We need a six-axis handling arm that hangs from an overhead frame. Our customers build machine tools and press lines. They want the floor under the frame free, and they'll build the arm into their own cells with their own grippers. It's 220 kg payload, gripper included, with 2518 mm reach to the wrist centre. Allow for a load centred 250 mm in front of the tool flange and 250 mm to one side. They load through hatches, so the front metre of the arm, wrist straight but rolling, has to pass a 400 mm round opening. It must cover the full circle round the vertical at 100°/s or better, with at least 75°/s at the other arm joints and 120°/s at the wrist. Repeatability ±0.1 mm, three shifts, oil mist and dust (IP54), and the arm itself may weigh no more than 1250 kg.

The frame side is fixed: eight M20 bolts, two per corner, at 280/283 and 222/292 mm (forward/across) from the swing axis. The tool side is ISO 9409-1, 125 mm circle. Our existing cabinet feeds 200 V motors and 90 V brakes. Gripper air and 24 V signals should come along with the arm. If the control fails, the arm mustn't be able to wind up its own cables, and customers must be able to narrow the swing mechanically, as ISO 10218-1 asks. A floor-standing version should follow later from the same main parts.

We're planning 300 a year, and the arm without cabinet should cost us under €40,000 to build. We have sheet-metal work, welding, a paint line, machining centres, lathes, gear cutting, grinding and an assembly hall. Forges, foundries, plastics and rubber moulders, heat treaters and the usual drive suppliers are all within reach.

---

**What 220 kg does to each joint**

The load weighs 220 × 9.81 = 2158 N. I put the tool flange 215 mm from the wrist centre, so the load's centre lies √(465² + 250²) = 528 mm from it. That gives 1.14 kN m on the bend and roll axes and 0.54 kN m on the flange.

The shoulder sits 312 mm out from the swing axis and 670 mm below the frame. The upper arm is 1075 mm long. The wrist centre lies 1280 mm along the forearm, whose axis is offset 225 mm from the elbow. With the arm 57.5° forward, the reach is 312 + 1075 sin 57.5° + √(1280² + 225²) = 2518 mm.

The shoulder's worst case is rearward, with the arm 78.5° back and everything level. The load then hangs 2.88 m from the shoulder and gives 6.2 kN m. The arm's own weight adds about 5.5 (an estimate), for 11.7 kN m in all. The elbow sees about 5.2 kN m.

**Why a hanging arm gets no spring**

A balancing spring that pulls the arm toward plumb helps a standing arm. Here gravity already does that, and the spring would add to the load. So the shoulder drive carries everything. The turret and upper arm still have an eye and a pin lug for a balancer, because the floor version needs them. A steel ring covers the milled face of the unused lug.

**Getting the wrist through the hatch**

Motors at the wrist would give the shortest drive. But a 130 mm square motor on the wrist's 116 mm housing radius would reach 246 mm from the axis, and the hatch allows 200. So the three wrist motors sit at the elbow and drive three concentric shafts through the forearm. They take three corners around the forearm axis, 96 mm out. The fourth corner is left to the elbow reducer.

Each motor has a 28-tooth pinion on a 68-tooth wheel. The wheels nest, each carried on a bearing in the next, and the last in the housing. The outer shaft feeds the roll reducer. The middle shaft reaches the bend reducer through a mitre pair. The inner one crosses the bend axis by mitre gears and three equal spur gears to the flange reducer. The cost is length: the 17 mm inner shaft, taken as pinned over 1070 mm, whirls at about 1800 rpm and runs at 1500.

**Drives**

All six reducers are bought cycloidal units with their own main bearings and seals. Separate large bearings would mean more ground seats and more assembly, which the cost aim doesn't allow. For the same reason the swing and elbow share one motor, the shoulder motor has the same flange, and the wrist motors are identical.

- Swing: ratio 49 × 88/24 = 180. A 30 N m motor gives 4.6 kN m at 85% efficiency. The peak of 9.1 kN m on about 3200 kg m² (estimated) reaches 120°/s in 0.7 s.
- Shoulder: 40 N m at 280:1, limited by the reducer to 9.0 kN m rated, with 18 peak.
- Elbow: 30 N m at 205:1, limited to 4.9 kN m rated, with 9.8 peak.
- Roll and bend: 12 N m at 148:1, set to 1.36 kN m against the load's 1.14.
- Flange: 12 N m at 100:1, set to 0.735 kN m against 0.54.

At 4000 rpm every axis reaches its set speed. The shoulder has the least to spare, 85.7 against 85°/s. The shoulder brake holds 70 × 280 = 19.6 kN m.

**A full circle with cables inside**

A motor on the swing axis would block the cables, so the motor stands 140 mm off it and drives a hollow reducer. A pipe with a 74 mm bore takes the leads through the middle.

A fixed lug and blade would stop the arm short of a full circle, because each takes up some of it. Instead, a blade on the base pushes a loose dog along a greased track in the turret until the dog meets a lug. The range is ±185° and the hard stop comes at ±188°. Peak drive puts 9100/0.245 = 37 kN on the blade, about 150 MPa at its weakest section, and S355 takes that. A full-speed crash carries ½ × 3200 × 2.09² = 7 kJ. The blade is meant to bend then and be replaced. Thirty-seven M10 threads in the turret's rim take the customer's own range stops.

**Castings and where the iron goes**

At 300 a year, sand castings pay for their patterns and give hollow shapes with bosses in one piece. The base, turret and upper arm are ductile iron. An aluminium upper arm of equal stiffness in the same envelope would need walls about 50 mm thick instead of 12. It would be heavier and cost more.

The elbow housing, motor plate and forearm are A356, since their weight hangs far from the shoulder. The forearm tube is 144 mm across with 10 mm walls, and the load puts 2.8 kN m on 132 cm³, or 21 MPa, where the tube starts. The wrist body is iron again: its neck is 94 mm outside and 80 inside, and the 2.72 kN m peak of the bend axis gives 70 MPa, too much for cast A356 over millions of cycles.

Gears are 16MnCr5, hobbed or milled, case-hardened and ground. Shafts are 42CrMo4. Brackets and most covers are laser-cut steel, which needs no tooling.

**Harness**

From the turret on, the harness runs in a 48 mm sleeve through four foam-lined clamps. It lies in a covered channel along the upper arm and ends in a connector box at the elbow. There the leads of the elbow and wrist motors branch off, and the gripper finds two 24 V sockets and two air unions. These would have no supply without an inlet, so the base panel has two unions as well, and two 8 mm hoses run from them up the pipe and into the sleeve. No lead passes through the wrist, because the three shafts take up the hollow middle of the roll reducer.

**Assembly and service**

The build runs from the base outward: swing reducer and stopper, turret with its dog, shoulder reducer, upper arm, then the elbow as a unit. The three shafts slide in from the rear, outer one first, and the motor plate closes the gear room. Forearm, wrist and harness follow, then the base's covers on their gaskets. Thirty M12 screws hold the arm to the shoulder reducer. At about 43 kN each and friction of 0.15, they carry 30 × 43 × 0.15 × 0.11 = 21 kN m, against 18 peak. Slipping would work the screws loose and could drop the arm, so they are class 10.9: at about 60 kN each they carry 30 kN m. Every motor comes off on its own four screws. The brake goes with it, so shoulder and elbow each need a bolt-in lock, for 11.7 and 5.2 kN m. Both are missed so far: the poses they hold and their seats on the castings have to be worked out. Before a wrist motor comes off, the gripper has to be propped, or the load's 1.14 kN m can swing the wrist.

**Check against the brief**

- Payload 220 kg: missed for long holds at full stretch. The shoulder needs about 11.7 kN m against 9.0 rated, and the elbow about 5.2 against 4.9. Both are within peak, so cycles must be short there or the load smaller. To lift that limit, the shoulder needs a reducer rated above 11.7 kN m and a motor of 11,700/(280 × 0.85) = 49 N m, and the elbow a larger reducer, at more mass and cost. The elbow's motor gives 30 × 205 × 0.85 = 5.2 kN m, with nothing to spare, so both joints' loads have to be worked out again from weighed parts, the heavier elbow reducer included, before these drives are chosen. The model still lacks the larger drives, the joint locks, the seals of the pipe's mouth and the connector box, and the customer's swing stops, and all of them must be made before release. The wrist axes carry the offset load within their ratings.
- Reach: met, 2518 mm.
- Hatch: met. The rolling wrist sweeps 353 mm, and the first 1140 mm behind the flange are clear of the harness clamp.
- Full circle: met, 370°.
- Speeds: met by the motors' top speeds, at 120, 85, 110, 140, 140 and 220°/s. Under full load that isn't shown: 75°/s takes 11.7 × 1.31/0.85 = 18 kW from the shoulder's 7 kW motor, and 8 kW from the elbow's 5.5. Their short-time torque at 3500 and 2560 rpm has to be checked before the drives are chosen, then tested. The inner shaft's whirl at top speed is to be tested too; if it's too strong, the flange must run slower, and 120°/s needs only 820 rpm.
- Repeatability: to be tested. Play in the swing gears alone, 0.2 mm at 110 mm radius behind 49:1, gives 0.1 mm in total at full reach. The reducers' lost motion and the other gears' play have to be added to it.
- Three shifts in oil mist: not shown. The life of reducers, gears and moving leads has to be worked out from the buyer's cycle, which is still to be asked for. The clamps' foam and the box's edge strip are EPDM, which swells in oil, and must change to NBR.
- IP54: missed so far. Gear rooms and motors are sealed. The base's panel, its side cover and the steel plate that closes its frame side lie on 2 mm rubber gaskets. Screws from the sides alone wouldn't press the panel on, so ten more go through its face. The pipe's mouth and the connector box's open back and end have to be closed, and how to seal them round the leads has to be worked out; then it's to be tested.
- Mass: to be checked once the larger drives are chosen. The parts as drawn add up to about 1125 kg, to be weighed. That leaves 125 kg for the larger drives and for the leads, hoses and grease, which aren't in the sum.
- Frame bolts, tool flange, 200 V and 90 V supply: met. Whether the cabinet has the current for the larger shoulder motor is to be checked.
- Gripper signals: met to the elbow only. The customer runs the rest along the forearm. Is that enough for the buyer? A sleeve to the flange would also need hard stops on roll and flange.
- Gripper air: met to the elbow only, from two unions in the base panel. The customer runs the rest, as with the signals.
- Cable wind-up: the swing stop holds peak drive; whether the blade, which overlaps the dog by 21 mm, still holds it when bent by a full-speed crash, and the strength of the shoulder's and elbow's stops, have to be worked out and tested. Roll and flange have only the controller's limits, but no cable of ours passes them. The customer's gripper leads do and could be wound up, so the buyer has to be asked whether hard stops are needed there.
- Narrowing the swing: threads provided; the stops themselves are still to be designed and tested.
- Floor version: balancer seats provided; the balancer itself is still to be designed, and the rest is to be tested.
- €40,000: not costed; a priced parts list is needed before release. Bought reducers, shared motors, sand castings and untooled sheet metal serve it.

design.py (build123d, millimetres) builds the pieces and their assembly, and ends with product, the parts list, where each made piece names the folder of its shop programs. Part 1 of 4:

FILE: design.py
"""Ceiling-mounted six-axis arm, 220 kg payload.

Each link is drawn as if the robot stood on the floor: x forward, y to the upper arm's side, z away from the mounting face.
"""
import math
from collections import namedtuple
from functools import cache

from build123d import *


# ---------------------------------------------------------------- axes and pose
CEILING = 2408
SHOULDER_X, SHOULDER_Z = 312, 670
ARM_LENGTH = 1075
ELBOW_OFFSET = 225
FOREARM_LENGTH = 1280
FLANGE_X = 215
ARM_LEAN = -29  # from plumb, backward
FOREARM_DIP = 20  # below level

X, Y, Z = Vector(1, 0, 0), Vector(0, 1, 0), Vector(0, 0, 1)
FLIP = Rot(180, 0, 0)
BASE = Location(Plane((0, 0, CEILING), x_dir=-Y, z_dir=-Z))
ARM = BASE * Pos(SHOULDER_X, 0, SHOULDER_Z) * Rot(0, ARM_LEAN, 0)
ELBOW = ARM * Pos(0, 0, ARM_LENGTH) * Rot(0, -ARM_LEAN - FOREARM_DIP, 0)
WRIST = ELBOW * Pos(FOREARM_LENGTH, 0, ELBOW_OFFSET)

STOCK = 3  # on cast faces that are machined
PITCH = {4: 0.7, 5: 0.8, 6: 1, 8: 1.25, 10: 1.5, 12: 1.75, 16: 2}
CLEARANCE = {4: 4.5, 5: 5.5, 6: 6.6, 8: 9, 10: 11, 12: 13.5, 16: 17.5, 20: 24}
HEAD = {4: (7, 3), 5: (8.5, 4), 6: (10, 5), 8: (13, 6), 10: (16, 8), 12: (18, 10), 16: (24, 14)}  # ISO 4762: diameter, socket
SNUG = 0.01  # of a rolling bearing's turning ring
BONDED = 0.02  # play of an outer ring that slides into its seat on anaerobic retaining compound
PLAY = 0.04  # of a pilot or slip fit, taken off the shaft
END_PLAY = 0.3  # of a stack that lies between two housings
SUBTRACT = Mode.SUBTRACT


def press(d):
    """A shaft that is pressed into a ground or bored hole of d: twice the scatter of the two."""
    return d + (0.025 if d <= 18 else 0.04 if d <= 50 else 0.07)


def register(d):
    """The milled seat of a bought unit's spigot; its play grows with the size."""
    return d + round(0.05 + d / 3500, 2)


# ---------------------------------------------------------------- features
def at(point, out=Z, along=None):
    """A place on a face: its z points out of the face."""
    return Location(Plane(point, x_dir=along or (X if abs(Vector(out).Z) > 0.99 else Z), z_dir=out))


def polar(r, angle):
    return r * math.cos(math.radians(angle)), r * math.sin(math.radians(angle))


def ring(r, angles, z=0):
    return [Pos(*polar(r, a), z) for a in angles]


def evenly(count, start=0):
    return [start + 360 * k / count for k in range(count)]


def arcs(middles, count, step):
    return [m + step * (k - (count - 1) / 2) for m in middles for k in range(count)]


def within(frame, places, z=0):
    return [frame * Pos(0, 0, z) * p for p in places]


def outline(points, r=0):
    """A polygon with its corners rounded to r, or to a corner's own third figure."""
    face = Face(Wire.make_polygon([p[:2] for p in points]))
    for p in points:
        if radius := p[2] if len(p) > 2 else r:
            face = face.fillet_2d(radius, [face.vertices().sort_by_distance(p[:2])[0]])
    return face if face.normal_at().Z > 0 else -face


def oblong(x0, x1, y0, y1, r=0):
    return outline([(x0, y0), (x1, y0), (x1, y1), (x0, y1)], r)


def disc(d, x=0, y=0):
    return Face(Wire.make_circle(d / 2, Plane((x, y, 0))))


def octagon(flats, r=0):
    return outline([polar(flats / 2 / math.cos(math.pi / 8), a) for a in evenly(8, 22.5)], r)


def sector(r0, r1, half, inset, r):
    """A length of ring about +x; its ends lie inset behind the radii at half degrees each way, and its corners are rounded to r."""
    end = lambda radius, hand: polar(radius, hand * (half - math.degrees(math.asin(inset / radius))))
    face = Face(Wire([Edge.make_three_point_arc(end(radius, -1), (radius, 0), end(radius, 1)) for radius in (r0, r1)] + [Edge.make_line(end(r0, hand), end(r1, hand)) for hand in (1, -1)]))
    face = face.fillet_2d(r, face.vertices())
    return face if face.normal_at().Z > 0 else -face


def side(y):
    """The plane at y on which (x, z) outlines are drawn; its normal points to -y."""
    return Location(Plane((0, y, 0), x_dir=X, z_dir=-Y))


def front(x, z=0):
    """The plane at x on which (y, z) outlines are drawn; its normal points to +x."""
    return Location(Plane((x, 0, z), x_dir=Y, z_dir=X))


def slab(face, z0, z1, places=(Pos(),), edge=0, draft=0, mode=Mode.ADD):
    """Extrudes an outline from z0 to z1 at each place, with its two rims rounded to edge."""
    with BuildPart(mode=Mode.PRIVATE) as piece:
        extrude(Pos(0, 0, z0) * face, z1 - z0, dir=Z, taper=draft)
        if edge:
            ends = piece.faces().filter_by(Plane.XY)
            fillet(ends.edges(), edge)
    add([p * piece.part for p in places], mode=mode)


def rod(d, z0, z1, places=(Pos(),), mode=Mode.ADD):
    add([p * Solid.make_cylinder(d / 2, z1 - z0, Plane.XY.offset(z0)) for p in places], mode=mode)


def turned(profile, places=(Pos(),), mode=Mode.ADD):
    """Revolves (radius, z) corners about z at each place."""
    solid = Solid.revolve(Plane.XZ * outline(profile), 360, Axis.Z)
    add([p * solid for p in places], mode=mode)


def steps(outer, inner=(), edge=0.5):
    """The profile of a turned piece from (diameter, from, to) lengths outside and inside, with both ends chamfered."""
    out = [(d / 2, z) for d, z0, z1 in outer for z in (z0, z1)]
    bore = [(d / 2, z) for d, z0, z1 in inner for z in (z0, z1)]
    broken = lambda p, way: [(p[0][0] - way * edge, p[0][1]), (p[0][0], p[0][1] + edge), *p[1:-1], (p[-1][0], p[-1][1] - edge), (p[-1][0] - way * edge, p[-1][1])]
    return broken(out, 1) + (broken(bore, -1)[::-1] if bore else [(0, out[-1][1]), (0, out[0][1])])


# Machined features. A place's z points toward the tool.
Flat = namedtuple("Flat", "name place w h high")  # a face milled down to the place
Round = namedtuple("Round", "name place d high")  # a round face milled down to the place
Pocket = namedtuple("Pocket", "name place face high")  # an outline milled down to the place
Bore = namedtuple("Bore", "name places d depth fit", defaults=[False])  # from the place down; a fit has a lead-in
Holes = namedtuple("Holes", "name places d depth kind", defaults=["drill"])  # drill, ream, or tap (depth of full thread)
LEAD_IN = 0.8


def drilled(holes):
    """Drill size and depth of full diameter."""
    if holes.kind == "tap":
        return round((holes.d - PITCH[holes.d]) * 10 + 0.01) / 10, holes.depth + 3 * PITCH[holes.d]
    return (holes.d - 0.3, holes.depth + 2) if holes.kind == "ream" else (holes.d, holes.depth)


def cutters(cut):
    """What a feature takes away, as solids."""
    if isinstance(cut, Flat):
        return [cut.place * Pos(-cut.w / 2, -cut.h / 2) * Solid.make_box(cut.w, cut.h, cut.high)]
    if isinstance(cut, Round):
        return [cut.place * Solid.make_cylinder(cut.d / 2, cut.high)]
    if isinstance(cut, Pocket):
        return [cut.place * Solid.extrude(cut.face, cut.high * Z)]
    r = cut.d / 2
    if isinstance(cut, Bore):
        mouth = [(r, -LEAD_IN), (r + LEAD_IN, 0)] if cut.fit else [(r, 0)]
        profile = [(0, -cut.depth), (r, -cut.depth), *mouth, (0, 0)]
    else:
        d, depth = drilled(cut)
        step = [(d / 2, -cut.depth), (r, -cut.depth)] if d < cut.d else []
        profile = [(0, -depth - d / 2 * math.tan(math.radians(20))), (d / 2, -depth), *step, (r, 1), (0, 1)]
    solid = Solid.revolve(Plane.XZ * outline(profile), 360, Axis.Z)
    return [p * solid for p in cut.places]


def machine(cuts):
    add([solid for cut in cuts for solid in cutters(cut)], mode=SUBTRACT)


def grease_ways(name, places, d, length):
    """A plug's thread, and its drilled way on into the grease room."""
    plug = Holes(f"{name} grease port", places, d, 1.6 * d, "tap")
    return [Holes(f"{name} grease way", places, drilled(plug)[0], length), plug]


def thread(d, place, depth, male=False, pitch=None):
    return {"male": male, "d": d, "pitch": pitch or PITCH[d], "from": point(place), "to": point(place, 0, 0, -depth)}


def point(frame, *p):
    return [round(v, 3) for v in (frame * Pos(*p)).position]


def way(frame, direction):
    return [round(v, 6) for v in (frame * Pos(direction)).position - frame.position]


# ---------------------------------------------------------------- standard parts
Key = namedtuple("Key", "w h length seat")  # DIN 6885 A; seat: its depth in the shaft
SMALL_KEY, LARGE_KEY = Key(5, 5, 16, 3), Key(8, 7, 20, 3)
BEARINGS = {"6003": (17, 35, 10), "6203": (17, 40, 12), "6806": (30, 42, 7), "6906": (30, 47, 9), "6909": (45, 68, 12), "6010": (50, 80, 16), "6013": (65, 100, 18)}
CORD = 3  # of all O-rings


@cache
def make_screw(d, length):
    with BuildPart() as screw:
        turned([(0, -length), (d / 2, -length), (d / 2, 0), (HEAD[d][0] / 2, 0), (HEAD[d][0] / 2, 0.9 * d), (HEAD[d][0] / 2 - 0.1 * d, d), (0, d)])
        slab(outline([polar(HEAD[d][1] / math.sqrt(3), a) for a in evenly(6)]), 0.45 * d, d, mode=SUBTRACT)
    return screw.part


@cache
def make_set_screw(d):
    with BuildPart() as screw:
        turned([(0, -d), (d / 2 - 0.6, -d), (d / 2, 0.6 - d), (d / 2, 0), (0, 0)])
        slab(outline([polar(d / 2 / math.sqrt(3), a) for a in evenly(6)]), -0.39 * d, 0, mode=SUBTRACT)
    return screw.part


@cache
def make_lock_nut():
    with BuildPart() as nut:
        slab(outline([polar(7 / math.sqrt(3), a) for a in evenly(6)]), 0, 3.2)
        turned([(0, 3.2), (3.3, 3.2), (2.8, 5), (0, 5)])
        rod(4, 0, 5, mode=SUBTRACT)
    return nut.part


LipSeal = namedtuple("LipSeal", "shaft seat width")  # DIN 3760 A
PIPE_SEAL, FOREARM_SEAL = LipSeal(85, 110, 12), LipSeal(48, 68, 10)


def make_lip_seal(s):
    """Its open side lies at z = 0, toward the grease; rim and lip are drawn unpressed."""
    lip, rim = s.shaft / 2 - 0.3, s.seat / 2 + 0.1
    with BuildPart() as seal:
        turned([(rim, 0), (rim, -s.width), (lip + 2, -s.width), (lip, -3), (lip + 1.5, -1), (lip + 3.5, -1), (lip + 4, 3 - s.width), (rim - 2.5, 3 - s.width), (rim - 2.5, 0)])
    return seal.part


@cache
def make_washer(d, outside, thick):
    with BuildPart() as washer:
        turned([(CLEARANCE[d] / 2, 0), (outside / 2, 0), (outside / 2, thick), (CLEARANCE[d] / 2, thick)])
    return washer.part


@cache
def make_dowel(d, length):
    with BuildPart() as dowel:
        turned(steps([(d, 0, length)]))
    return dowel.part


def make_diamond_pin(d, length):
    """A dowel whose lower half bears only on two lands, at +x and -x."""
    with BuildPart() as pin:
        turned(steps([(d - PLAY / 2, 0, length / 2), (d + 0.02, length / 2, length)]))
        slab(disc(2 * d) - outline([(0.6 * d, 0), (0, 0.35 * d), (-0.6 * d, 0), (0, -0.35 * d)]), 0, length / 2, mode=SUBTRACT)
    return pin.part


@cache
def make_o_ring(bore):
    with BuildPart() as o_ring:
        Torus((bore + CORD) / 2, CORD / 2)
    return o_ring.part


def o_ring_groove(bore, place):
    """A face groove that squeezes the cord by a fifth."""
    turned([(bore / 2 - 0.5, 0), (bore / 2 - 0.5, -0.8 * CORD), (bore / 2 + CORD + 0.6, -0.8 * CORD), (bore / 2 + CORD + 0.6, 0)], [place], SUBTRACT)


O_RING_SEAT = Pos(0, 0, -0.4 * CORD)


@cache
def make_bearing_ring(bore, outside, width, outer):
    """One ring of a ball bearing; balls, cage and seals are drawn with the outer ring."""
    split = bore / 2 + (outside - bore) / 7
    r0, r1 = (split + 0.1, outside / 2) if outer else (bore / 2, split)
    corners = [(r0, 0.4), (r1 - (outside - bore) / 7, 0.4), (r1 - (outside - bore) / 7, 0), (r1, 0, 0.6)] if outer else [(r0, 0, 0.6), (r1, 0)]
    lane, depth = r0 if outer else r1, (outside - bore) / 14
    raceway = [(lane, width / 4), (lane - depth, width / 2, width / 4), (lane, 3 * width / 4)]
    other_side = [(p[0], width - p[1], *p[2:]) for p in corners[::-1]]
    with BuildPart() as race:
        turned(corners + other_side + raceway[::-1] if outer else corners + raceway + other_side)
    return race.part


def key_outline(key):
    return Face(Wire([Edge.make_line((a * (key.w - key.length) / 2, -a * key.w / 2), (a * (key.length - key.w) / 2, -a * key.w / 2)) for a in (1, -1)]
                     + [Edge.make_three_point_arc((a * (key.length - key.w) / 2, -key.w / 2), (a * key.length / 2, 0), (a * (key.length - key.w) / 2, key.w / 2)) for a in (1, -1)]))


@cache
def make_key(key):
    with BuildPart() as piece:
        slab(key_outline(key), 0, key.h)
    return piece.part


def key_place(key, d, z):
    """The floor of a keyseat on a shaft's +x side."""
    return at((d / 2 - key.seat, 0, z), X)


def keyway_to(key, d):
    return d / 2 - key.seat + key.h + 0.3


def keyway(key, d, z0, z1):
    slab(oblong(0, keyway_to(key, d), -key.w / 2, key.w / 2), z0, z1, mode=SUBTRACT)


# ---------------------------------------------------------------- servo motors, bought; flange face at z = 0, shaft toward +z, plugs on +x
Motor = namedtuple("Motor", "square length pilot circle screw shaft shaft_length key flange cap socket")
MAIN_MOTOR = Motor(174, 225, 114.3, 200, 12, 35, 79, Key(10, 8, 50, 5), 20, 92, 36)
SHOULDER_MOTOR = MAIN_MOTOR._replace(length=298)
WRIST_MOTOR = Motor(130, 150, 110, 145, 8, 24, 55, Key(8, 7, 36, 4), 14, 84, 30)
PILOT_HIGH, END_PLATE, CAP_HIGH = 4, 9, 40
SOCKET_HIGH, BRAKE_SOCKET = 16, 18


def motor_bolts(m):
    return ring(m.circle / 2, evenly(4, 45))


def motor_seal(m):
    return round(m.pilot) + 4


def power_socket(m):
    return at((m.square / 2 + SOCKET_HIGH, 0, 36 - m.length), X)


def brake_socket(m):
    return at((m.square / 2 + SOCKET_HIGH, 0, -42), X)


def coder_socket(m):
    return at((m.cap / 2 + SOCKET_HIGH, 0, -m.length - CAP_HIGH + 16), X)


def motor_seat(name, m, place, depth):
    """Pilot bore and tapped holes under a motor."""
    face = place * FLIP
    return [Bore(f"{name} motor pilot", [face], register(m.pilot), depth, True), Holes(f"{name} motor screws", within(face, motor_bolts(m)), m.screw, 2 * m.screw, "tap")]


@cache
def make_motor_case(m):
    half, room = m.square / 2, m.square - 20
    with BuildPart() as case:
        slab(oblong(-half, half, -half, half, 8), -0.35 * m.square, 0)
        slab(octagon(m.square - 1, 3), -m.length, -m.flange)
        for turn in evenly(4, 45):
            slab(oblong(half + 1, m.square, -half, half), -m.length, -m.flange, [Rot(0, 0, turn)], mode=SUBTRACT)
        rod(m.pilot, 0, PILOT_HIGH)
        rod(m.socket, -SOCKET_HIGH - 2, 0, [power_socket(m)])
        rod(BRAKE_SOCKET, -SOCKET_HIGH - 2, 0, [brake_socket(m)])
        rod(room, 12 - m.length, -m.flange - 6, mode=SUBTRACT)
        rod(2 * m.shaft, -m.length, PILOT_HIGH, mode=SUBTRACT)
        rod(CLEARANCE[m.screw], -m.flange, 0, motor_bolts(m), SUBTRACT)
        o_ring_groove(motor_seal(m), Pos())
    return case.part


@cache
def make_motor_stator(m):
    room, gap, z0, z1 = m.square / 2 - 10, round(0.3 * m.square), 62 - m.length, -m.flange - 22
    with BuildPart() as stator:
        turned([(gap, z0), (gap + 3, z0), (gap + 3, z0 - 12, 2), (room - 6, z0 - 12, 2), (room - 6, z0), (room, z0), (room, z1), (room - 6, z1), (room - 6, z1 + 12, 2), (gap + 3, z1 + 12, 2), (gap + 3, z1), (gap, z1)])
    return stator.part


@cache
def make_motor_rotor(m):
    with BuildPart() as rotor:
        turned(steps([(12, -m.length - 16, -m.length), (m.shaft + 5, -m.length, 62 - m.length), (2 * round(0.3 * m.square) - 2, 62 - m.length, -m.flange - 22),
                      (m.shaft + 5, -m.flange - 22, 7), (m.shaft, 7, m.shaft_length)]))
        rod(54, -m.length - 16, -m.length - 14)  # code disc
        slab(key_outline(m.key), 0, m.key.h, [key_place(m.key, m.shaft, m.shaft_length - 4 - m.key.length / 2)])
        machine([Holes("end screw", [Pos(0, 0, m.shaft_length)], 8, 20, "tap")])
    return rotor.part


@cache
def make_motor_bearing(m):
    with BuildPart() as bearing:
        turned(steps([(2 * m.shaft, 0, 12)], [(m.shaft + 5 + PLAY, 0, 12)]))
    return bearing.part


@cache
def make_motor_seal(m):
    with BuildPart() as seal:
        turned([(m.shaft, -4), (m.shaft, 3), (m.shaft / 2 + 2.52, 3), (m.shaft / 2 + 2.52, -2), (m.shaft / 2 + 5, 1), (m.shaft - 2, 1), (m.shaft - 2, -4)])
    return seal.part


@cache
def make_motor_brake(m):
    with BuildPart() as brake:
        turned(steps([(m.square - 36, 12 - m.length, 34 - m.length), (m.square - 56, 34 - m.length, 38 - m.length), (m.square - 36, 38 - m.length, 44 - m.length)], [(m.shaft + 6, 12 - m.length, 44 - m.length)]))
    return brake.part


@cache
def make_motor_cap(m):
    back = -m.length
    with BuildPart() as cap:
        slab(octagon(m.square - 1, 3), back - END_PLATE, back, edge=1.5)
        slab(octagon(m.cap, 8), back - CAP_HIGH, back - 2, edge=5)
        for turn in evenly(4, 45):
            rod(14, back - END_PLATE - 10, back - 2, ring(m.cap / 2 + 2, [turn]))
        rod(BRAKE_SOCKET, -SOCKET_HIGH - 2, 0, [coder_socket(m)])
        rod(m.cap - 10, back - CAP_HIGH + 4, back, mode=SUBTRACT)
    return cap.part


@cache
def make_coder_board(m):
    with BuildPart() as board:
        rod(m.cap - 10, -m.length - 21.6, -m.length - 20)
        slab(oblong(16, 28, -6, 6), -m.length - 20, -m.length - 17)  # reading head
        slab(oblong(-18, -4, -7, 7), -m.length - 23.6, -m.length - 21.6)
    return board.part


def plug_exit(d):
    return Vector(1.7 * d, 0, 0.9 * d)


@cache
def make_plug(d):
    """An angled plug whose coupling nut screws onto a socket of diameter d; the lead leaves toward +x."""
    elbow = at((0, 0, plug_exit(d).Z), X)
    with BuildPart() as plug:
        turned(steps([(d + 10, -10, 6), (d + 2, 6, 9), (d + 7, 9, 14), (d, 14, plug_exit(d).Z + 1)], edge=1))
        with Locations((0, 0, plug_exit(d).Z)):
            Sphere(d / 2 + 1)
        turned(steps([(d, 0, 0.9 * d), (d + 5, 0.9 * d, 1.3 * d), (0.7 * d, 1.3 * d, plug_exit(d).X)], edge=1), [elbow])
        rod(d, -10, 0, mode=SUBTRACT)
    return plug.part


# ---------------------------------------------------------------- cycloidal reducers, bought; the case's flange lies on z = 0, the output faces +z
Reducer = namedtuple("Reducer", "flange thick body back nose nose_z head out centre race case_screw case_bolts out_screw out_bolts ratio out_seal")
J1_REDUCER = Reducer(464, 68, 370, 50, 370, 70, 350, 94, 132, 28, 16, ring(211, evenly(16, 11.25)), 16, ring(160, arcs([95], 10, 10) + arcs([191], 2, 10) + arcs([300], 4, 10)), 49, 282)
J2_REDUCER = Reducer(356, 16, 290, 85, 280, 60, 270, 95, 60, 28, 12, ring(162, evenly(24, 7.5)), 12, ring(110, arcs((60, 180, 300), 10, 11)), 280, 184)
J3_REDUCER = Reducer(330, 20, 260, 55, 260, 70, 250, 100, 60, 24, 10, ring(147, evenly(24, 7.5)), 12,
                     ring(108, arcs((45, 165, 285), 4, 13)) + ring(88, arcs((45, 165, 285), 3, 15)) + ring(100, arcs((105, 225, 345), 3, 18)), 205, 146)
J4_REDUCER = Reducer(234, 23, 150, 45, 186, 26, 182, 47, 66, 12, 10, ring(105, evenly(18)), 8, ring(81, arcs((30, 150, 270), 8, 11)), 61, 110)
J5_REDUCER = Reducer(204, 15, 160, 12, 170, 42, 166, 68, 60, 12, 8, ring(95, evenly(16, 11.25)), 10, ring(73, arcs((0, 180), 6, 14)), 61, 110)
J6_REDUCER = Reducer(196, 25, 124, 8, 164, 40, 160, 65, 38, 11, 8, ring(92, arcs(evenly(4, 45), 2, 16)), 10,
                     ring(62.5, arcs((90, 270), 5, 30)), 41, None)  # tool face: ISO 9409-1-125, 160 h8 outside, 80 H7 recess, M10 threads, 10 H7 pin holes
OUT_THREAD = {8: 18, 10: 18, 12: 26, 16: 28}
TOOL_PINS, TOOL_RECESS, CRANK_CAPS = ring(62.5, (0, 180)), 80, ring(34, evenly(3, 200))


def reducer_bore(r):
    return r.body - 2 * round(r.body / 30)


def crank_circle(r):
    return (reducer_bore(r) - 2 * r.race + r.centre) / 4


def crank_d(r):
    return round((reducer_bore(r) - 2 * r.race - r.centre) / 5)


def race_levels(r):
    return 5 - r.back, r.nose_z - 1 - r.race


def reducer_seal(r):
    """Bore and place of the O-ring between the case's flange and its housing."""
    return (r.nose + 1, Pos(0, 0, r.thick)) if r is J5_REDUCER else (r.body + 4, FLIP)


def reducer_seat(name, r, place, depth=None):
    return [Bore(f"{name} reducer seat", [place], register(r.body), depth or r.back + 1, True),
            Holes(f"{name} reducer screws", within(place, r.case_bolts), r.case_screw, 2.25 * r.case_screw, "tap")]


def make_reducer_case(r):
    low, high = race_levels(r)
    with BuildPart() as case:
        if r is J6_REDUCER:
            slab(outline([(a * x, b * y) for a, b, corner in ((1, 1, 1), (-1, 1, -1), (-1, -1, 1), (1, -1, -1)) for x, y in ((92, 52), (50, 98))[::corner]], 8), 0, r.thick, edge=1.5)
        else:
            turned(steps([(r.flange, 0, r.thick)], edge=1.5))
        if r is J1_REDUCER:
            for turn in evenly(16):
                slab(outline([(190, -20), (240, -30), (240, 30), (190, 20)], 5), 30, r.thick, [Rot(0, 0, turn)], mode=SUBTRACT)
        turned(steps([(r.body, -r.back, 1), (r.nose, 1, r.nose_z)], edge=1))
        bore = reducer_bore(r) / 2
        turned([(0, -r.back), (bore, -r.back), (bore, low + r.race), (bore - 4, low + r.race), (bore - 4, high), (bore, high), (bore, r.nose_z), (0, r.nose_z)], mode=SUBTRACT)
        if r is J5_REDUCER:
            turned(steps([(r.body - 2, -r.back - 2, -r.back)], [(r.centre, -r.back - 2, -r.back)]))
        rod(CLEARANCE[r.case_screw], 0, r.thick, r.case_bolts, SUBTRACT)
        o_ring_groove(*reducer_seal(r))
    return case.part


def input_collar(r, play=0):
    """The collar that holds an input shaft in the carrier, as (diameter, from, to)."""
    high = race_levels(r)[1]
    return r.centre + 7 + play, high + 3 - play / 4, high + r.race - 3 + play / 4


def make_reducer_output(r):
    low, high = race_levels(r)
    hub = reducer_bore(r) - 2 * r.race
    with BuildPart() as carrier:
        turned(steps([(hub, high, high + r.race), (hub + r.race, high + r.race, r.nose_z + 1), (r.head, r.nose_z + 1, r.out)], edge=1))
        turned(steps([(hub + r.race, 1 - r.back, low), (hub, low, low + r.race)]))
        rod(1.6 * crank_d(r), low, high + 1, ring(crank_circle(r), evenly(3, 60)))
        rod(crank_d(r), low, r.nose_z, ring(crank_circle(r), evenly(3)), SUBTRACT)
        rod(r.centre, -r.back, r.out - 14 if r is J6_REDUCER else r.out, mode=SUBTRACT)
        if r not in (J2_REDUCER, J3_REDUCER):
            rod(*input_collar(r, 0.2), mode=SUBTRACT)
        machine([Holes("output screws", within(Pos(0, 0, r.out), r.out_bolts), r.out_screw, OUT_THREAD[r.out_screw], "tap")])
        if r is J6_REDUCER:
            rod(TOOL_RECESS, r.out - 8, r.out, mode=SUBTRACT)
            rod(34, r.out - 8, r.out, CRANK_CAPS, SUBTRACT)
            rod(30, r.out - 8, r.out - 6, [Pos(), *CRANK_CAPS])
            rod(10, r.out - 12, r.out, TOOL_PINS, SUBTRACT)
        else:
            o_ring_groove(r.out_seal, Pos(0, 0, r.out))
    return carrier.part


def disc_thickness(r):
    low, high = race_levels(r)
    return (high - low - r.race - 3) / 2


def make_cycloid_disc(r):
    lobes, tip = 24, reducer_bore(r) / 2 - 4.5
    rim = [Edge.make_three_point_arc(polar(tip - 2, a), polar(tip, a + 180 / lobes), polar(tip - 2, a + 360 / lobes)) for a in evenly(lobes)]
    with BuildPart() as cycloid:
        slab(Face(Wire(rim)), 0, disc_thickness(r))
        rod(r.centre, 0, disc_thickness(r), mode=SUBTRACT)
        rod(1.6 * crank_d(r) + 2, 0, disc_thickness(r), ring(crank_circle(r), evenly(3, 60)), SUBTRACT)
        rod(1.4 * crank_d(r), 0, disc_thickness(r), ring(crank_circle(r), evenly(3)), SUBTRACT)
    return cycloid.part


def disc_places(r):
    return [Pos(0, 0, race_levels(r)[0] + r.race + 1 + k * (disc_thickness(r) + 1)) for k in range(2)]


def make_crank(r):
    low, high = race_levels(r)
    with BuildPart() as crank:
        turned(steps([(crank_d(r), low, low + r.race + 1), (1.4 * crank_d(r), low + r.race + 1, high - 1), (crank_d(r), high - 1, r.nose_z)]))
    return crank.part


@cache
def make_main_bearing(r_bore, race, outer):
    """One ring of an angular-contact main bearing; the rings part along the row of balls."""
    seat, gap = (r_bore / 2, 0.03) if outer else (r_bore / 2 - race, -0.03)
    with BuildPart() as bearing:
        turned([(seat, 0), (r_bore / 2 - 0.2 * race + gap, 0), (r_bore / 2 - 0.8 * race + gap, race), (seat, race)])
    return bearing.part


def main_bearing(r, outer):
    return make_main_bearing(reducer_bore(r), r.race, outer)


def race_places(r):
    """Back to back."""
    low, high = race_levels(r)
    return [Pos(0, 0, low), Pos(0, 0, high + r.race) * FLIP]


# ---------------------------------------------------------------- gears
Gear = namedtuple("Gear", "module teeth z0 z1")
BACKLASH = 0.1


def half_tooth(module, teeth, r, backlash=BACKLASH):
    """Half the angle that an involute tooth spans at radius r, in radians."""
    pitch, involute = module * teeth / 2, lambda a: math.tan(a) - a
    base = pitch * math.cos(math.radians(20))
    return (math.pi * module / 2 - backlash) / (2 * pitch) + involute(math.radians(20)) - involute(math.acos(min(base / r, 1)))


def tip_d(g):
    return g.module * (g.teeth + 2)


def cut_teeth(g):
    """Cuts the gaps; a tooth stands on +x."""
    root, tip = g.module * (g.teeth / 2 - 1.25), tip_d(g) / 2 + 0.2
    start = max(root + 0.3 * g.module, g.module * g.teeth / 2 * math.cos(math.radians(20)))
    edge = lambda r, hand: Vector(polar(r, hand * math.degrees(math.pi / g.teeth - half_tooth(g.module, g.teeth, r))))
    foot = lambda hand: Vector(root, hand * (abs(edge(start, 1).Y) - 0.2 * g.module))
    flanks = [Edge.make_three_point_arc(edge(start, h), edge((start + tip) / 2, h), edge(tip, h)) for h in (1, -1)]
    lines = [(foot(1), foot(-1)), (edge(tip, 1), edge(tip, -1)), (foot(1), edge(start, 1)), (foot(-1), edge(start, -1))]
    gap = Face(Wire(flanks + [Edge.make_line(*line) for line in lines]))
    slab(gap, g.z0, g.z1, [Rot(0, 0, a) for a in evenly(g.teeth, 180 / g.teeth)], mode=SUBTRACT)


# Turned piece: (diameter, from, to) outside and inside, its teeth, and its keyway (key, bore, from, to).
Turned = namedtuple("Turned", "outer inner gear keyway", defaults=[(), None, None])


def turned_piece(t):
    with BuildPart() as piece:
        turned(steps(t.outer, t.inner))
        if t.gear:
            cut_teeth(t.gear)
        if t.keyway:
            keyway(*t.keyway)
    return piece.part


# ---------------------------------------------------------------- sheet metal: a flat outline on z = 0 with flanges bent up at radius = thickness
Sheet = namedtuple("Sheet", "thick outline holes flanges windows taps", defaults=[(), (), ()])
Flange = namedtuple("Flange", "start end high holes", defaults=[()])  # along the outline, anticlockwise; holes: (along, height, diameter, tapped)


def flange_place(sheet, flange, along, height):
    """A place on a flange's outer face."""
    run = (Vector(flange.end) - Vector(flange.start)).normalized()
    out = run.cross(Z)
    return at(Vector(flange.start) + run * along + out * 2 * sheet.thick + Z * height, out)


def sheet_piece(sheet):
    t = sheet.thick
    with BuildPart() as piece:
        slab(outline(sheet.outline), 0, t)
        for flange in sheet.flanges:
            run = Vector(flange.end) - Vector(flange.start)
            section = outline([(0, 0), (2 * t, 0, 2 * t - 0.01), (2 * t, flange.high), (t, flange.high), (t, t, t - 0.01), (0, t)])
            slab(section, 0, run.length, [Location(Plane(flange.end, x_dir=run.cross(Z), z_dir=-run))])
            for along, height, d, _ in flange.holes:
                rod(d, -t - 0.5, 0.5, [flange_place(sheet, flange, along, height)], SUBTRACT)
        for x, y, d in [*sheet.holes, *sheet.taps]:
            rod(d, 0, t, [Pos(x, y)], SUBTRACT)
        for window in sheet.windows:
            slab(oblong(*window), 0, t, mode=SUBTRACT)
    return piece.part


def corners(w, h, r, x=0, y=0):
    return [(x - w / 2, y - h / 2, r), (x + w / 2, y - h / 2, r), (x + w / 2, y + h / 2, r), (x - w / 2, y + h / 2, r)]


def spots(holes):
    return [Pos(h[0], h[1]) for h in holes]


def hole_list(places, d):
    return [(p.position.X, p.position.Y, d) for p in places]


# ---------------------------------------------------------------- base
PLATE_HALF, PLATE_Z = 325, 36
J1_Z = 216
BOX_REAR, BOX_HALF, BOX_Z = -440, 250, (14, 228)
HATCH = at((-20, -PLATE_HALF, 108), -Y, X)
J1_SEAT = Pos(0, 0, J1_Z)
FLOOR_Z = (146, 158)  # closes the J1 grease room
PIPE_SEAL_AT = Pos(0, 0, FLOOR_Z[1])
EARTH = at((-248, 150, 166), -X, -Y)
ANCHORS = [Pos(a * x, b * y, PLATE_Z) for a in (1, -1) for b in (1, -1) for x, y in ((280, 283), (222, 292))]  # eight M20
BASE_PLUG = at((20, 256, 170), Y)
HATCH_SCREWS = [Pos(x, y) for x in (-95, 95) for y in (-64, 64)]
SIDE_COVER = Sheet(3, corners(216, 156, 6), hole_list(HATCH_SCREWS, CLEARANCE[8]))
GASKET = 2  # thickness of the rubber under the base's covers
SIDE_GASKET = Sheet(GASKET, corners(216, 156, 6), hole_list(HATCH_SCREWS, CLEARANCE[8]), windows=[(-84, 84, -52, 38, 12)])
FRAME_AT = at((0, 0, 8 + STOCK), -Z)  # a plate closes the base's frame side, between the mounting pads
FRAME_PLATE_D, FRAME_OPENING = 568, 526
FRAME_SCREWS = ring(273, evenly(16, 11.25))
FRAME_PLATE = Sheet(2, [], hole_list(FRAME_SCREWS, CLEARANCE[5]))

Connector = namedtuple("Connector", "long wide high")
CABINET_CONNECTOR, TOOL_CONNECTOR = Connector(94, 44, 30), Connector(66, 34, 52)
BATTERY_CASE = Connector(96, 96, 14)
PANEL = at((BOX_REAR - GASKET - 3, 0, sum(BOX_Z) / 2), X, Y)
PANEL_PORTS = [(CABINET_CONNECTOR, -130, -35), (CABINET_CONNECTOR, -130, 35), (BATTERY_CASE, 110, 0)]


def connector_screws(c):
    return [Pos(a * (c.long / 2 + 7), 0) for a in (1, -1)]


def port_windows(ports):
    return [(x - c.long / 2 + 6, x + c.long / 2 - 6, y - c.wide / 2 + 6, y + c.wide / 2 - 6, 3) for c, x, y in ports]


def port_holes(ports):
    return [hole for c, x, y in ports for hole in hole_list(within(Pos(x, y), connector_screws(c)), CLEARANCE[4])]


def port_place(frame, x, y):
    return frame * Pos(x, y) * FLIP


PANEL_EDGE, PANEL_HIGH = BOX_HALF - 3, 100
PANEL_HOLES = [(PANEL_HIGH + a * 35, 22, CLEARANCE[8], False) for a in (1, -1)]
AIR_INLETS = [Pos(x, -45) for x in (-20, 20)]
FACE_SCREWS = [Pos(x, y) for x in (-236, -118, 0, 118, 236) for y in (-93, 93)]  # press the panel onto its gasket
PANEL_GASKET = Sheet(GASKET, corners(2 * PANEL_EDGE - 2, 2 * PANEL_HIGH, 3), hole_list(FACE_SCREWS, CLEARANCE[6]), windows=[(-224, 224, -87, 85, 10)])
CONNECTOR_PANEL = Sheet(3, corners(2 * PANEL_EDGE, 2 * PANEL_HIGH, 0), port_holes(PANEL_PORTS) + hole_list(FACE_SCREWS, CLEARANCE[6]) + hole_list(AIR_INLETS, 14.5),
                        [Flange((a * PANEL_EDGE, -a * PANEL_HIGH), (a * PANEL_EDGE, a * PANEL_HIGH), 36, PANEL_HOLES) for a in (1, -1)], port_windows(PANEL_PORTS))


def flange_screws(sheet):
    return [flange_place(sheet, f, along, height) for f in sheet.flanges for along, height, _, _ in f.holes]


def under(places, depth):
    return [p * Pos(0, 0, -depth) for p in places]


# The J1 stopper stands behind the reducer, and its blade reaches into the trough under the turret's skirt; a crash bends the blade, which is then renewed
STOPPER_R, STOPPER_SUNK = 235, 4
STOPPER_AT = Rot(0, 0, 180) * Pos(STOPPER_R, 0, J1_Z - STOPPER_SUNK)
FOOT_WIDE, FOOT_HALF, FOOT_HIGH, FOOT_CORNER = 54, 80, 30, 12
BLADE_THICK, BLADE_HALF, BLADE_ROOT_HALF, BLADE_NECK, BLADE_TOP = 20, 20, 40, 98, 124
BLADE_FILLET, BLADE_BACK_FILLET = 11, 5
STOPPER_SCREWS = [Pos(FOOT_WIDE / 2 + a * 13, b * 62) for a in (1, -1) for b in (1, -1)]
STOPPER_HOLES = Holes("screw holes", [p * FLIP for p in STOPPER_SCREWS], CLEARANCE[16], FOOT_HIGH + 1)
STOP_PLAY = 0.2  # a side, of the J1 stop's pieces in their milled seats


def stopper_foot(grow=0):
    return oblong(-grow, FOOT_WIDE + grow, -FOOT_HALF - grow, FOOT_HALF + grow, FOOT_CORNER + grow)


def stopper_outline():
    half = [(FOOT_HALF, 0, 0), (FOOT_HALF, FOOT_HIGH, 2), (BLADE_ROOT_HALF, FOOT_HIGH, BLADE_FILLET), (BLADE_HALF, BLADE_NECK, BLADE_FILLET), (BLADE_HALF, BLADE_TOP, 2)]
    return outline([(hand * y, z, r) for hand in (1, -1) for y, z, r in half[::hand]])


BASE_CUTS = [
    Round("reducer face", J1_SEAT, 476, STOCK + 1),
    *reducer_seat("J1", J1_REDUCER, J1_SEAT, 53),
    Bore("pipe seal seat", [PIPE_SEAL_AT], PIPE_SEAL.seat, PIPE_SEAL.width, True),
    Pocket("stopper seat", STOPPER_AT, stopper_foot(STOP_PLAY), STOPPER_SUNK + 1),
    Holes("stopper screws", within(STOPPER_AT, STOPPER_SCREWS), 16, 28, "tap"),
    Holes("earth screw", [EARTH], 6, 14, "tap"),
    Bore("anchor spot faces", ANCHORS, 40, 2),
    Holes("anchor holes", ANCHORS, CLEARANCE[20], PLATE_Z + STOCK + 1),
    *[Flat("mounting pad", at((a * 265, b * 265, 0), -Z), 140, 140, STOCK + 1) for a in (1, -1) for b in (1, -1)],
    Flat("hatch face", HATCH, 230, 176, STOCK + 1),
    Holes("hatch screws", within(HATCH, HATCH_SCREWS), 8, 16, "tap"),
    Holes("panel screws", within(PANEL, under(flange_screws(CONNECTOR_PANEL), 3)), 8, 16, "tap"),
    Flat("panel face", at((BOX_REAR, 0, sum(BOX_Z) / 2), -X), 220, 510, STOCK + 1),
    Holes("panel face screws", [p * FLIP for p in within(PANEL, FACE_SCREWS, GASKET + 3)], 6, 14, "tap"),
    Round("frame plate face", FRAME_AT, 574, STOCK + 1),
    Holes("frame plate screws", within(FRAME_AT, FRAME_SCREWS), 5, 12, "tap"),
    *grease_ways("J1", [BASE_PLUG], 10, 62),
]


@cache
def base_casting():
    h, cut = PLATE_HALF, 32
    plate = outline([(a * x, b * y) for a, b, order in ((1, 1, 1), (-1, 1, -1), (-1, -1, 1), (1, -1, -1)) for x, y in ((h, h - cut), (h - cut, h))[::order]], 20)
    with BuildPart() as base:
        slab(plate, 8, PLATE_Z, edge=3)
        for turn in evenly(4):
            slab(outline([(200, 200), (h - 4, 200), (h - 4, h - cut - 2), (h - cut - 2, h - 4), (200, h - 4)], 16), -STOCK, 10, [Rot(0, 0, turn)])
        turned([(0, 20), (320, 20), (320, PLATE_Z + 1), (311, PLATE_Z + 6, 12), (296, 72), (238, 172, 50), (234, J1_Z + STOCK), (0, J1_Z + STOCK)])
        slab(oblong(250, h - 1, -92, 92, 16), 20, 62, edge=5)
        slab(oblong(BOX_REAR - STOCK, -300, -BOX_HALF, BOX_HALF, 8), *BOX_Z, edge=6)
        slab(oblong(-330, -120, -BOX_HALF + 14, BOX_HALF - 14, 30), 20, 190, edge=14)
        slab(oblong(-392, -225, -BOX_HALF - 4, BOX_HALF + 4, 16), 46, 212, edge=12)
        slab(oblong(-110, 110, -82, 82, 14), -150, STOCK, [HATCH])
        slab(disc(44), -40, 0, [BASE_PLUG], edge=4)
        # the room inside
        turned([(0, -10), (262, -10), (262, PLATE_Z, 8), (286, PLATE_Z + 22, 8), (236, FLOOR_Z[0], 10), (72, FLOOR_Z[0]), (66, 142), (52, 142),
                (52, FLOOR_Z[1]), (182, FLOOR_Z[1], 4), (182, J1_Z + 10), (0, J1_Z + 10)], mode=SUBTRACT)
        slab(oblong(8, 28, 170, 198, 5), FLOOR_Z[1], 178, mode=SUBTRACT)  # lets the grease past the reducer's spigot
        slab(oblong(BOX_REAR - 20, -312, -BOX_HALF + 26, BOX_HALF - 26, 14), 34, 206, edge=10, mode=SUBTRACT)
        slab(oblong(-340, -248, -220, 220, 14), 46, 188, edge=10, mode=SUBTRACT)
        slab(oblong(-345, -140, -212, 212, 20), 32, FLOOR_Z[0], edge=10, mode=SUBTRACT)
        slab(oblong(-82, 82, -50, 36, 14), -160, 10, [HATCH], mode=SUBTRACT)
        # the stopper's pad, and bosses under its threads
        slab(oblong(-36, 80, -FOOT_HALF - 14, FOOT_HALF + 14, 8), -12, STOPPER_SUNK, [STOPPER_AT], edge=3)
        for screw in STOPPER_SCREWS[:2]:
            slab(oblong(-6, 60, -20, 20, 14), -40, -16, [STOPPER_AT * Pos(0, screw.position.Y)], edge=5)
    return base.part


def finished(casting, cuts):
    with BuildPart() as piece:
        add(casting)
        machine(cuts)
    return piece.part


def make_base():
    return finished(base_casting(), BASE_CUTS)


def make_j1_stopper():
    with BuildPart() as stopper:
        slab(stopper_outline(), 0, FOOT_WIDE, [front(0)])
        slab(stopper_foot(), 0, BLADE_TOP, mode=Mode.INTERSECT)
        slab(oblong(BLADE_THICK, 2 * FOOT_WIDE, FOOT_HIGH, 2 * BLADE_TOP, BLADE_BACK_FILLET), -FOOT_HALF, FOOT_HALF, [side(0)], mode=SUBTRACT)
        machine([STOPPER_HOLES])
    return stopper.part


def make_connector_panel():
    return sheet_piece(CONNECTOR_PANEL)


def make_side_cover():
    return sheet_piece(SIDE_COVER)


def make_side_gasket():
    return sheet_piece(SIDE_GASKET)


def make_panel_gasket():
    return sheet_piece(PANEL_GASKET)


def make_frame_plate():
    with BuildPart() as plate:
        rod(FRAME_PLATE_D, 0, FRAME_PLATE.thick)
        rod(CLEARANCE[5], 0, FRAME_PLATE.thick, FRAME_SCREWS, SUBTRACT)
    return plate.part


def make_frame_gasket():
    with BuildPart() as gasket:
        rod(FRAME_PLATE_D, 0, GASKET)
        rod(FRAME_OPENING, 0, GASKET, mode=SUBTRACT)
        rod(CLEARANCE[5], 0, GASKET, FRAME_SCREWS, SUBTRACT)
    return gasket.part


@cache
def make_connector(c):
    """A rectangular panel connector with its locking lever, or the battery case with its lid."""
    with BuildPart() as housing:
        slab(oblong(-c.long / 2 - 12, c.long / 2 + 12, -c.wide / 2, c.wide / 2, 4), 0, 4)
        slab(oblong(-c.long / 2, c.long / 2, -c.wide / 2 + 1, c.wide / 2 - 1, 5), 2, c.high, edge=2)
        slab(oblong(-c.long / 2 + 7, c.long / 2 - 7, -c.wide / 2 + 7, c.wide / 2 - 7, 3), -70 if c is BATTERY_CASE else -12, 0)
        if c is not BATTERY_CASE:
            slab(oblong(-c.long / 2 - 2, c.long / 2 + 2, -c.wide / 2 - 1, c.wide / 2 + 1, 6), 0.55 * c.high, 0.7 * c.high)
            slab(oblong(-c.long / 4, c.long / 4, -c.wide / 2 - 4, c.wide / 2 + 4, 2), 0.3 * c.high, 0.85 * c.high)
        rod(CLEARANCE[4], 0, 4, connector_screws(c), SUBTRACT)
    return housing.part


def make_earth_lug():
    with BuildPart() as lug:
        rod(12, 0, 1)
        slab(oblong(0, 14, -3, 3), 0, 1)
        rod(7, 10, 22, [at((0, 0, 3.5), X)])
        rod(CLEARANCE[6], 0, 1, mode=SUBTRACT)
    return lug.part


# ---------------------------------------------------------------- cable clamps
HARNESS_D = 48
BRACKET, LINER = 4, 4  # thickness of the brackets, and of the foam that the cap squeezes
CLAMP_LONG, CLAMP_HALF, CLAMP_HIGH, CAP_SCREW_Z = 50, 24, 50, 42
HARNESS_Z = BRACKET + HARNESS_D / 2 + 0.625 * LINER
CLAMP_TABS = [Flange((0, -CLAMP_HALF), (CLAMP_LONG, -CLAMP_HALF), CLAMP_HIGH, [(CLAMP_LONG / 2, CAP_SCREW_Z, 4, True)]),
              Flange((CLAMP_LONG, CLAMP_HALF), (0, CLAMP_HALF), CLAMP_HIGH, [(CLAMP_LONG / 2, CAP_SCREW_Z, 4, True)])]
CLAMP_NECK = [(-5, -CLAMP_HALF), (CLAMP_LONG, -CLAMP_HALF), (CLAMP_LONG, CLAMP_HALF), (-5, CLAMP_HALF)]
SADDLE_SCREWS = [Pos(x, y) for x in (-22, -47, -72) for y in (-40, 40)]
CLAMP_SADDLE = Sheet(BRACKET, [(-84, -50, 6), (-5, -50, 6), *CLAMP_NECK, (-5, 50, 6), (-84, 50, 6)], hole_list(SADDLE_SCREWS, CLEARANCE[6]), CLAMP_TABS)
CAP_HALF, CAP_TOP = CLAMP_HALF + 2 * BRACKET - 3, 2 * HARNESS_Z - BRACKET + 3
CLAMP_CAP = Sheet(3, corners(CLAMP_LONG, 2 * CAP_HALF, 0, CLAMP_LONG / 2), [],
                  [Flange((x0, a * CAP_HALF), (x1, a * CAP_HALF), 42, [(CLAMP_LONG / 2, CAP_TOP - CAP_SCREW_Z, CLEARANCE[4], False)]) for x0, x1, a in ((0, CLAMP_LONG, -1), (CLAMP_LONG, 0, 1))])
CAP_PLACE = Pos(0, 0, CAP_TOP) * FLIP
TURRET_CLAMP_SCREWS = [Pos(-153, 35), Pos(-125, 20)]
TURRET_CLAMP = Sheet(BRACKET, [(-172, 24, 6), (-48, -36, 6), (-5, -36, 4), *CLAMP_NECK, (-5, 62, 6), (-103, 71, 6), (-156, 56, 6)], hole_list(TURRET_CLAMP_SCREWS, CLEARANCE[8]), CLAMP_TABS)
ELBOW_CLAMP_SCREWS = [Pos(-59, -104), Pos(-59, -84)]
ELBOW_CLAMP = Sheet(BRACKET, [(-88, -117, 6), (-40, -117, 6), (-40, -CLAMP_HALF, 10), *CLAMP_NECK[1:3], (-50, CLAMP_HALF, 10), (-88, -20, 10)], hole_list(ELBOW_CLAMP_SCREWS, CLEARANCE[8]), CLAMP_TABS)
PAD_HALF, PAD_THICK = 18, 4
STOP_PAD = Sheet(PAD_THICK, corners(2 * PAD_HALF, 2 * PAD_HALF, 3), [])


def make_clamp_saddle():
    return sheet_piece(CLAMP_SADDLE)


def make_clamp_cap():
    return sheet_piece(CLAMP_CAP)


def make_clamp_liner():
    """A collar at each end keeps it in the clamp; their flats lie on the bracket."""
    collar = disc(HARNESS_D + 14) & oblong(BRACKET - HARNESS_Z, HARNESS_D, -HARNESS_D, HARNESS_D)
    with BuildPart() as liner:
        rod(HARNESS_D + 2 * LINER, 0, CLAMP_LONG)
        slab(collar, -4, 0, [Pos(), Pos(0, 0, CLAMP_LONG + 4)])
        rod(HARNESS_D, -4, CLAMP_LONG + 4, mode=SUBTRACT)
    return liner.part


def make_turret_clamp():
    return sheet_piece(TURRET_CLAMP)


def make_elbow_clamp():
    return sheet_piece(ELBOW_CLAMP)


def make_stop_pad():
    return sheet_piece(STOP_PAD)


# ---------------------------------------------------------------- turret and J1 drive
TURRET_Z = J1_Z + J1_REDUCER.out
DISC_R, DISC_TOP, HUB_TOP = 282, 366, 388
TROUGH_FLOOR = 344
TROUGH = [(195, TURRET_Z - 8), (198, TROUGH_FLOOR, 8), (258, TROUGH_FLOOR, 8), (262, TURRET_Z + 3)]  # between hub and skirt
BRACKET_Y, EYE = (368, 408), (-290, 645)
BARREL_R, BARREL_Y = 188, (-55, 70)
SHOULDER = at((SHOULDER_X, 0, SHOULDER_Z), Y)
J2_SEAT = SHOULDER * Pos(0, 0, BARREL_Y[1])
J2_MOTOR = at((SHOULDER_X, -144, SHOULDER_Z), Y, -Z)
J1_PINION_GEAR, CENTRE_GEAR_TEETH = Gear(2.5, 24, 45, 80), Gear(2.5, 88, 0, 30)
J1_CENTRES = 2.5 * (J1_PINION_GEAR.teeth + CENTRE_GEAR_TEETH.teeth) / 2
J1_MOTOR_ANGLE, J1_MOTOR_Z, CENTRE_GEAR_Z = 240, 410, 333
J1_MOTOR = Rot(0, 0, J1_MOTOR_ANGLE) * at((J1_CENTRES, 0, J1_MOTOR_Z), -Z, -Y)
J1_SLEEVE = Rot(0, 0, J1_MOTOR_ANGLE) * J1_SEAT
SLEEVE_D, PIPE_D = 110, 84
J1_PINION = Turned([(50, 7, 45), (tip_d(J1_PINION_GEAR), 45, 80)], [(MAIN_MOTOR.shaft, 7, 80)], J1_PINION_GEAR, (MAIN_MOTOR.key, MAIN_MOTOR.shaft, 7, 80))
CENTRE_GEAR = Turned([(tip_d(CENTRE_GEAR_TEETH), 0, 30)], [(SLEEVE_D, 0, 30)], CENTRE_GEAR_TEETH, (LARGE_KEY, SLEEVE_D, 0, 30))
PIPE_SEAT = at((0, 0, 370), -Z)
CABLE_PIPE = Turned([(press(PIPE_D), -20, 0), (90, 0, 4), (PIPE_SEAL.shaft, 4, 228)], [(74, -20, 228)])
TURRET_CLAMP_AT = Location(Plane((168, BRACKET_Y[1] + 3 + BRACKET, 465), x_dir=(*polar(1, 25)[:1], 0, polar(1, 25)[1]), z_dir=-Y))
TURRET_STOPS = [SHOULDER * Rot(0, 0, a) * at((214, 0, 30), way_out, X) for a, way_out in ((119, -Y), (-52, Y))]
FORK_PADS = [at((x, y, 353), Y * y) for x, y in ((62, 411), (-172, 411), (104, -283), (-168, -283))]
TURRET_PLUG = at((-135, -188, 388), Rot(0, 0, J1_MOTOR_ANGLE).x_axis.direction)
J2_PLUG = at((SHOULDER_X, -112, SHOULDER_Z + 90))
J1_OUT_SCREWS, J1_SPOT_FACE = within(Pos(0, 0, HUB_TOP), J1_REDUCER.out_bolts), 1.5
TOOLING_HOLES = [Pos(x, y, 378) for x, y in ((194, 146), (-200, 115), (-216, -80), (0, -240), (-200, 330), (100, 330))]  # hold it on the mill
# J1 turns more than once round, so its dog trails: the stopper's blade pushes it along a greased track in the trough, up to one of two lugs that pass inside the blade
J1_RANGE, J1_OVERRUN = 185, 3
DOG_MEETS = 14  # degrees between the middles of dog and blade as they touch
DOG_TRAVEL = J1_RANGE + J1_OVERRUN - 180 + DOG_MEETS
TRACK_HALF = DOG_TRAVEL + DOG_MEETS
TRACK_R, TRACK_FLOOR, TRACK_CORNER, TRACK_LUG_R = (193, 263), 346, 9, 230
DOG_HIGH, DOG_LIFT = 31.5, 0.5
TRACK_AT = Pos(0, 0, TRACK_FLOOR) * FLIP

DOG_PAD = Sheet(PAD_THICK, corners(30, 50, 3), [])
DOG_PADS = [Rot(0, 0, a * DOG_MEETS) * at((227, -a * (BLADE_HALF + PAD_THICK), DOG_HIGH / 2), a * Y) for a in (1, -1)]
KEEPER_R, KEEPER_HALF = 214, 10
KEEPER_AT = TRACK_AT * Pos(0, 0, DOG_HIGH + DOG_LIFT)
KEEPER_SCREWS = ring(KEEPER_R, (TRACK_HALF, -TRACK_HALF))
DOG_KEEPER = Sheet(3, [], hole_list(KEEPER_SCREWS, CLEARANCE[6]))
LIMIT_HOLES = [p * FLIP for p in ring(DISC_R - 10, arcs([180], 37, 7.5), TURRET_Z + 3)]  # take the user's adjustable dogs, which narrow J1's range as ISO 10218-1 asks


def dog_outline():
    return sector(TRACK_R[0] + STOP_PLAY, TRACK_R[1] - STOP_PLAY, DOG_MEETS, BLADE_HALF + PAD_THICK, TRACK_CORNER)


def keeper_outline(grow=0):
    half = KEEPER_HALF + grow
    return sector(KEEPER_R - half, KEEPER_R + half, TRACK_HALF, -half, TRACK_CORNER + grow)


TURRET_CUTS = [
    Holes("tooling holes", TOOLING_HOLES, 8, 48),
    Round("register face", at((0, 0, TURRET_Z - 5), -Z), 398, STOCK + 1),
    Bore("J1 output seat", [at((0, 0, TURRET_Z - 5), -Z)], register(J1_REDUCER.head), 5, True),
    Holes("J1 output screws", [Pos(0, 0, TURRET_Z) * p * FLIP for p in J1_REDUCER.out_bolts], CLEARANCE[16], HUB_TOP - TURRET_Z + 1),
    Bore("J1 screw spot faces", J1_OUT_SCREWS, 26, J1_SPOT_FACE),
    Round("pipe spot face", PIPE_SEAT, 96, STOCK),
    Bore("pipe seat", [PIPE_SEAT], PIPE_D, 19, True),
    Pocket("dog track", TRACK_AT, sector(*TRACK_R, TRACK_HALF, BLADE_HALF, TRACK_CORNER), 42),
    Pocket("keeper seat", KEEPER_AT, keeper_outline(STOP_PLAY), 5),
    Holes("keeper screws", within(KEEPER_AT, KEEPER_SCREWS), 6, 15, "tap"),
    Holes("adjustable dog screws", LIMIT_HOLES, 10, 18, "tap"),
    Flat("J1 motor face", J1_MOTOR * FLIP, 188, 188, STOCK + 1),
    *motor_seat("J1", MAIN_MOTOR, J1_MOTOR, 6),
    Round("J2 reducer face", J2_SEAT, 2 * BARREL_R + 8, STOCK + 1),
    *reducer_seat("J2", J2_REDUCER, J2_SEAT),
    Holes("J2 screw run-outs", within(SHOULDER * Pos(0, 0, BARREL_Y[0]) * FLIP, J2_REDUCER.case_bolts[:4] + J2_REDUCER.case_bolts[15:]), 10.2, 95),
    Flat("J2 motor face", J2_MOTOR * FLIP, 192, 192, STOCK + 1),
    *motor_seat("J2", SHOULDER_MOTOR, J2_MOTOR, 6),
    Bore("balancer eye", [at((EYE[0], BRACKET_Y[1] + 6, EYE[1]), Y)], 40, 50),
    Holes("clamp screws", within(TURRET_CLAMP_AT * Pos(0, 0, BRACKET), [p * FLIP for p in TURRET_CLAMP_SCREWS]), 8, 16, "tap"),
    Holes("fork pocket screws", [p * Pos(0, k * 28) for p in FORK_PADS for k in (-1, 0, 1)], 12, 20, "tap"),
    Holes("accessory screws", [at((x, BRACKET_Y[1] + 3, z), Y) for x, z in ((-156, 453), (-106, 453), (-222, 474), (-222, 514))], 10, 16, "tap"),
    *grease_ways("J1", [TURRET_PLUG], 10, 62),
    *grease_ways("J2", [J2_PLUG], 10, 48),
]


@cache
def turret_casting():
    with BuildPart() as turret:
        turned([(0, TURRET_Z - 8), TROUGH[0], TROUGH[-1], (DISC_R, TURRET_Z + 3, 4), (DISC_R, DISC_TOP, 12), (200, DISC_TOP, 10), (184, HUB_TOP, 5), (0, HUB_TOP)])
        slab(outline([(138, 200), (138, BRACKET_Y[1], 14), (-238, BRACKET_Y[1], 10), (-238, 130), (-170, 150)]), 332, 376, edge=5)
        slab(outline([(100, 345), (92, 392, 20), (62, 448, 20), (-35, 480, 60), (-128, 518, 80), (-196, 628, 30), (-262, 680), (-325, 615), (-236, 474, 30), (-236, 345)]), 0, BRACKET_Y[1] - BRACKET_Y[0] - 1, [side(BRACKET_Y[1] - 0.5)], edge=6)
        slab(disc(98, *EYE), -6, 43, [side(BRACKET_Y[1])], edge=7)
        for x0, x1, z0, z1 in ((-176, -86, 432, 474), (-240, -204, 456, 532), (0, 62, 414, 448)):
            slab(oblong(x0, x1, z0, z1, 5), -3, 10, [side(BRACKET_Y[1])])
        slab(oblong(-19, 19, -46, 46, 4), -20, 0, FORK_PADS[:2])
        slab(oblong(-21, 21, -44, 44, 4), -130, 0, FORK_PADS[2:], edge=2)
        # pedestal: two webs with a window between them, and a gusset under the motor
        slab(outline([(72, 350), (262, 350), (262, 314), (306, 314, 4), (302, 445, 60), (372, 500), (312, 670), (150, 600), (128, 470, 80)]), 0, 31, [side(57)], edge=5)
        slab(outline([(18, 350), (280, 350), (296, 445, 60), (372, 500), (312, 670), (160, 590), (135, 500, 100)]), 0, 38, [side(-44)], edge=8)
        slab(outline([(274, 428, 8), (299, 428, 8), (299, 456, 30), (366, 506), (274, 540)]), 0, 90, [side(40)])
        add(Solid.make_loft([(Pos(0, 0, z) * oblong(x0, x1, y0, -50, 22)).outer_wire() for z, x0, x1, y0 in ((350, 146, 228, -186), (450, 150, 275, -140), (570, 180, 330, -99))]))
        # shoulder barrel, motor pad, stop lugs and the beam to the inner balancer eye
        turned([(0, BARREL_Y[1] + STOCK), (BARREL_R, BARREL_Y[1] + STOCK), (BARREL_R, BARREL_Y[0], 10), (150, BARREL_Y[0], 4), (142, -82, 25), (90, -100), (0, -100)], [SHOULDER])
        slab(oblong(-90, 90, -90, 90, 8), -STOCK, 70, [J2_MOTOR])
        for angle, hand in ((119, 1), (-52, -1)):
            slab(outline([(165, 0), (242, 0, 5), (242, hand * 34, 14), (160, hand * 90)]), -36, 57, [SHOULDER * Rot(0, 0, angle)], edge=4)
        slab(outline([(200, 788), (-200, 764, 40), (-322, 675), (-275, 605), (-170, 680, 60), (60, 670, 100), (170, 590)]), 0, 36, [side(54)], edge=8)
        slab(disc(98, *EYE), 0, 46, [side(59)], edge=7)
        slab(oblong(-90, 90, -90, 90, 20), -STOCK, 55, [J1_MOTOR])
        slab(disc(36), -30, 0, [TURRET_PLUG], edge=3)
        # rooms
        turned([(0, 90), (142, 90), (142, -13), (125, -13), (120, -55, 20), (62, -80, 20), (45, -80), (45, -128), (54, -128), (54, -160), (0, -160)], [SHOULDER], SUBTRACT)
        turned([(0, 290), (172, 290), (172, TURRET_Z - STOCK), (136, TURRET_Z - STOCK), (134, 368, 12), (39, 368), (39, 420), (0, 420)], mode=SUBTRACT)
        turned([(0, -10), (54, -10), (54, 14), (40, 30), (38, 83), (26, 87), (12, 89), (10, 95), (0, 95)], [J1_MOTOR], SUBTRACT)
        add(Solid.make_loft([(Pos(0, 0, z) * oblong(x0, x1, y0, -30, 14)).outer_wire() for z, x0, x1, y0 in ((392, 172, 222, -140), (450, 174, 250, -114), (488, 184, 266, -100))]), mode=SUBTRACT)
        rod(34, -20, 60, [side(BRACKET_Y[1]) * Pos(*EYE), side(59) * Pos(*EYE)], SUBTRACT)
        # the trough is open all round for the stopper's blade, and two lugs end the dog's track
        turned(TROUGH, mode=SUBTRACT)
        slab(sector(TRACK_R[0] - 6, TRACK_LUG_R, 7, 0, 4), TURRET_Z, TRACK_FLOOR + 4, [Rot(0, 0, a * TRACK_HALF) for a in (1, -1)], edge=2)
    return turret.part


def make_turret():
    return finished(turret_casting(), TURRET_CUTS)


def make_j1_dog():
    with BuildPart() as dog:
        slab(dog_outline(), 0, DOG_HIGH)
    return dog.part


def make_dog_pad():
    return sheet_piece(DOG_PAD)


def make_dog_keeper():
    with BuildPart() as keeper:
        slab(keeper_outline(), 0, DOG_KEEPER.thick)
        rod(CLEARANCE[6], 0, DOG_KEEPER.thick, KEEPER_SCREWS, SUBTRACT)
    return keeper.part


def make_j1_pinion():
    return turned_piece(J1_PINION)


def make_centre_gear():
    return turned_piece(CENTRE_GEAR)


def make_cable_pipe():
    return turned_piece(CABLE_PIPE)
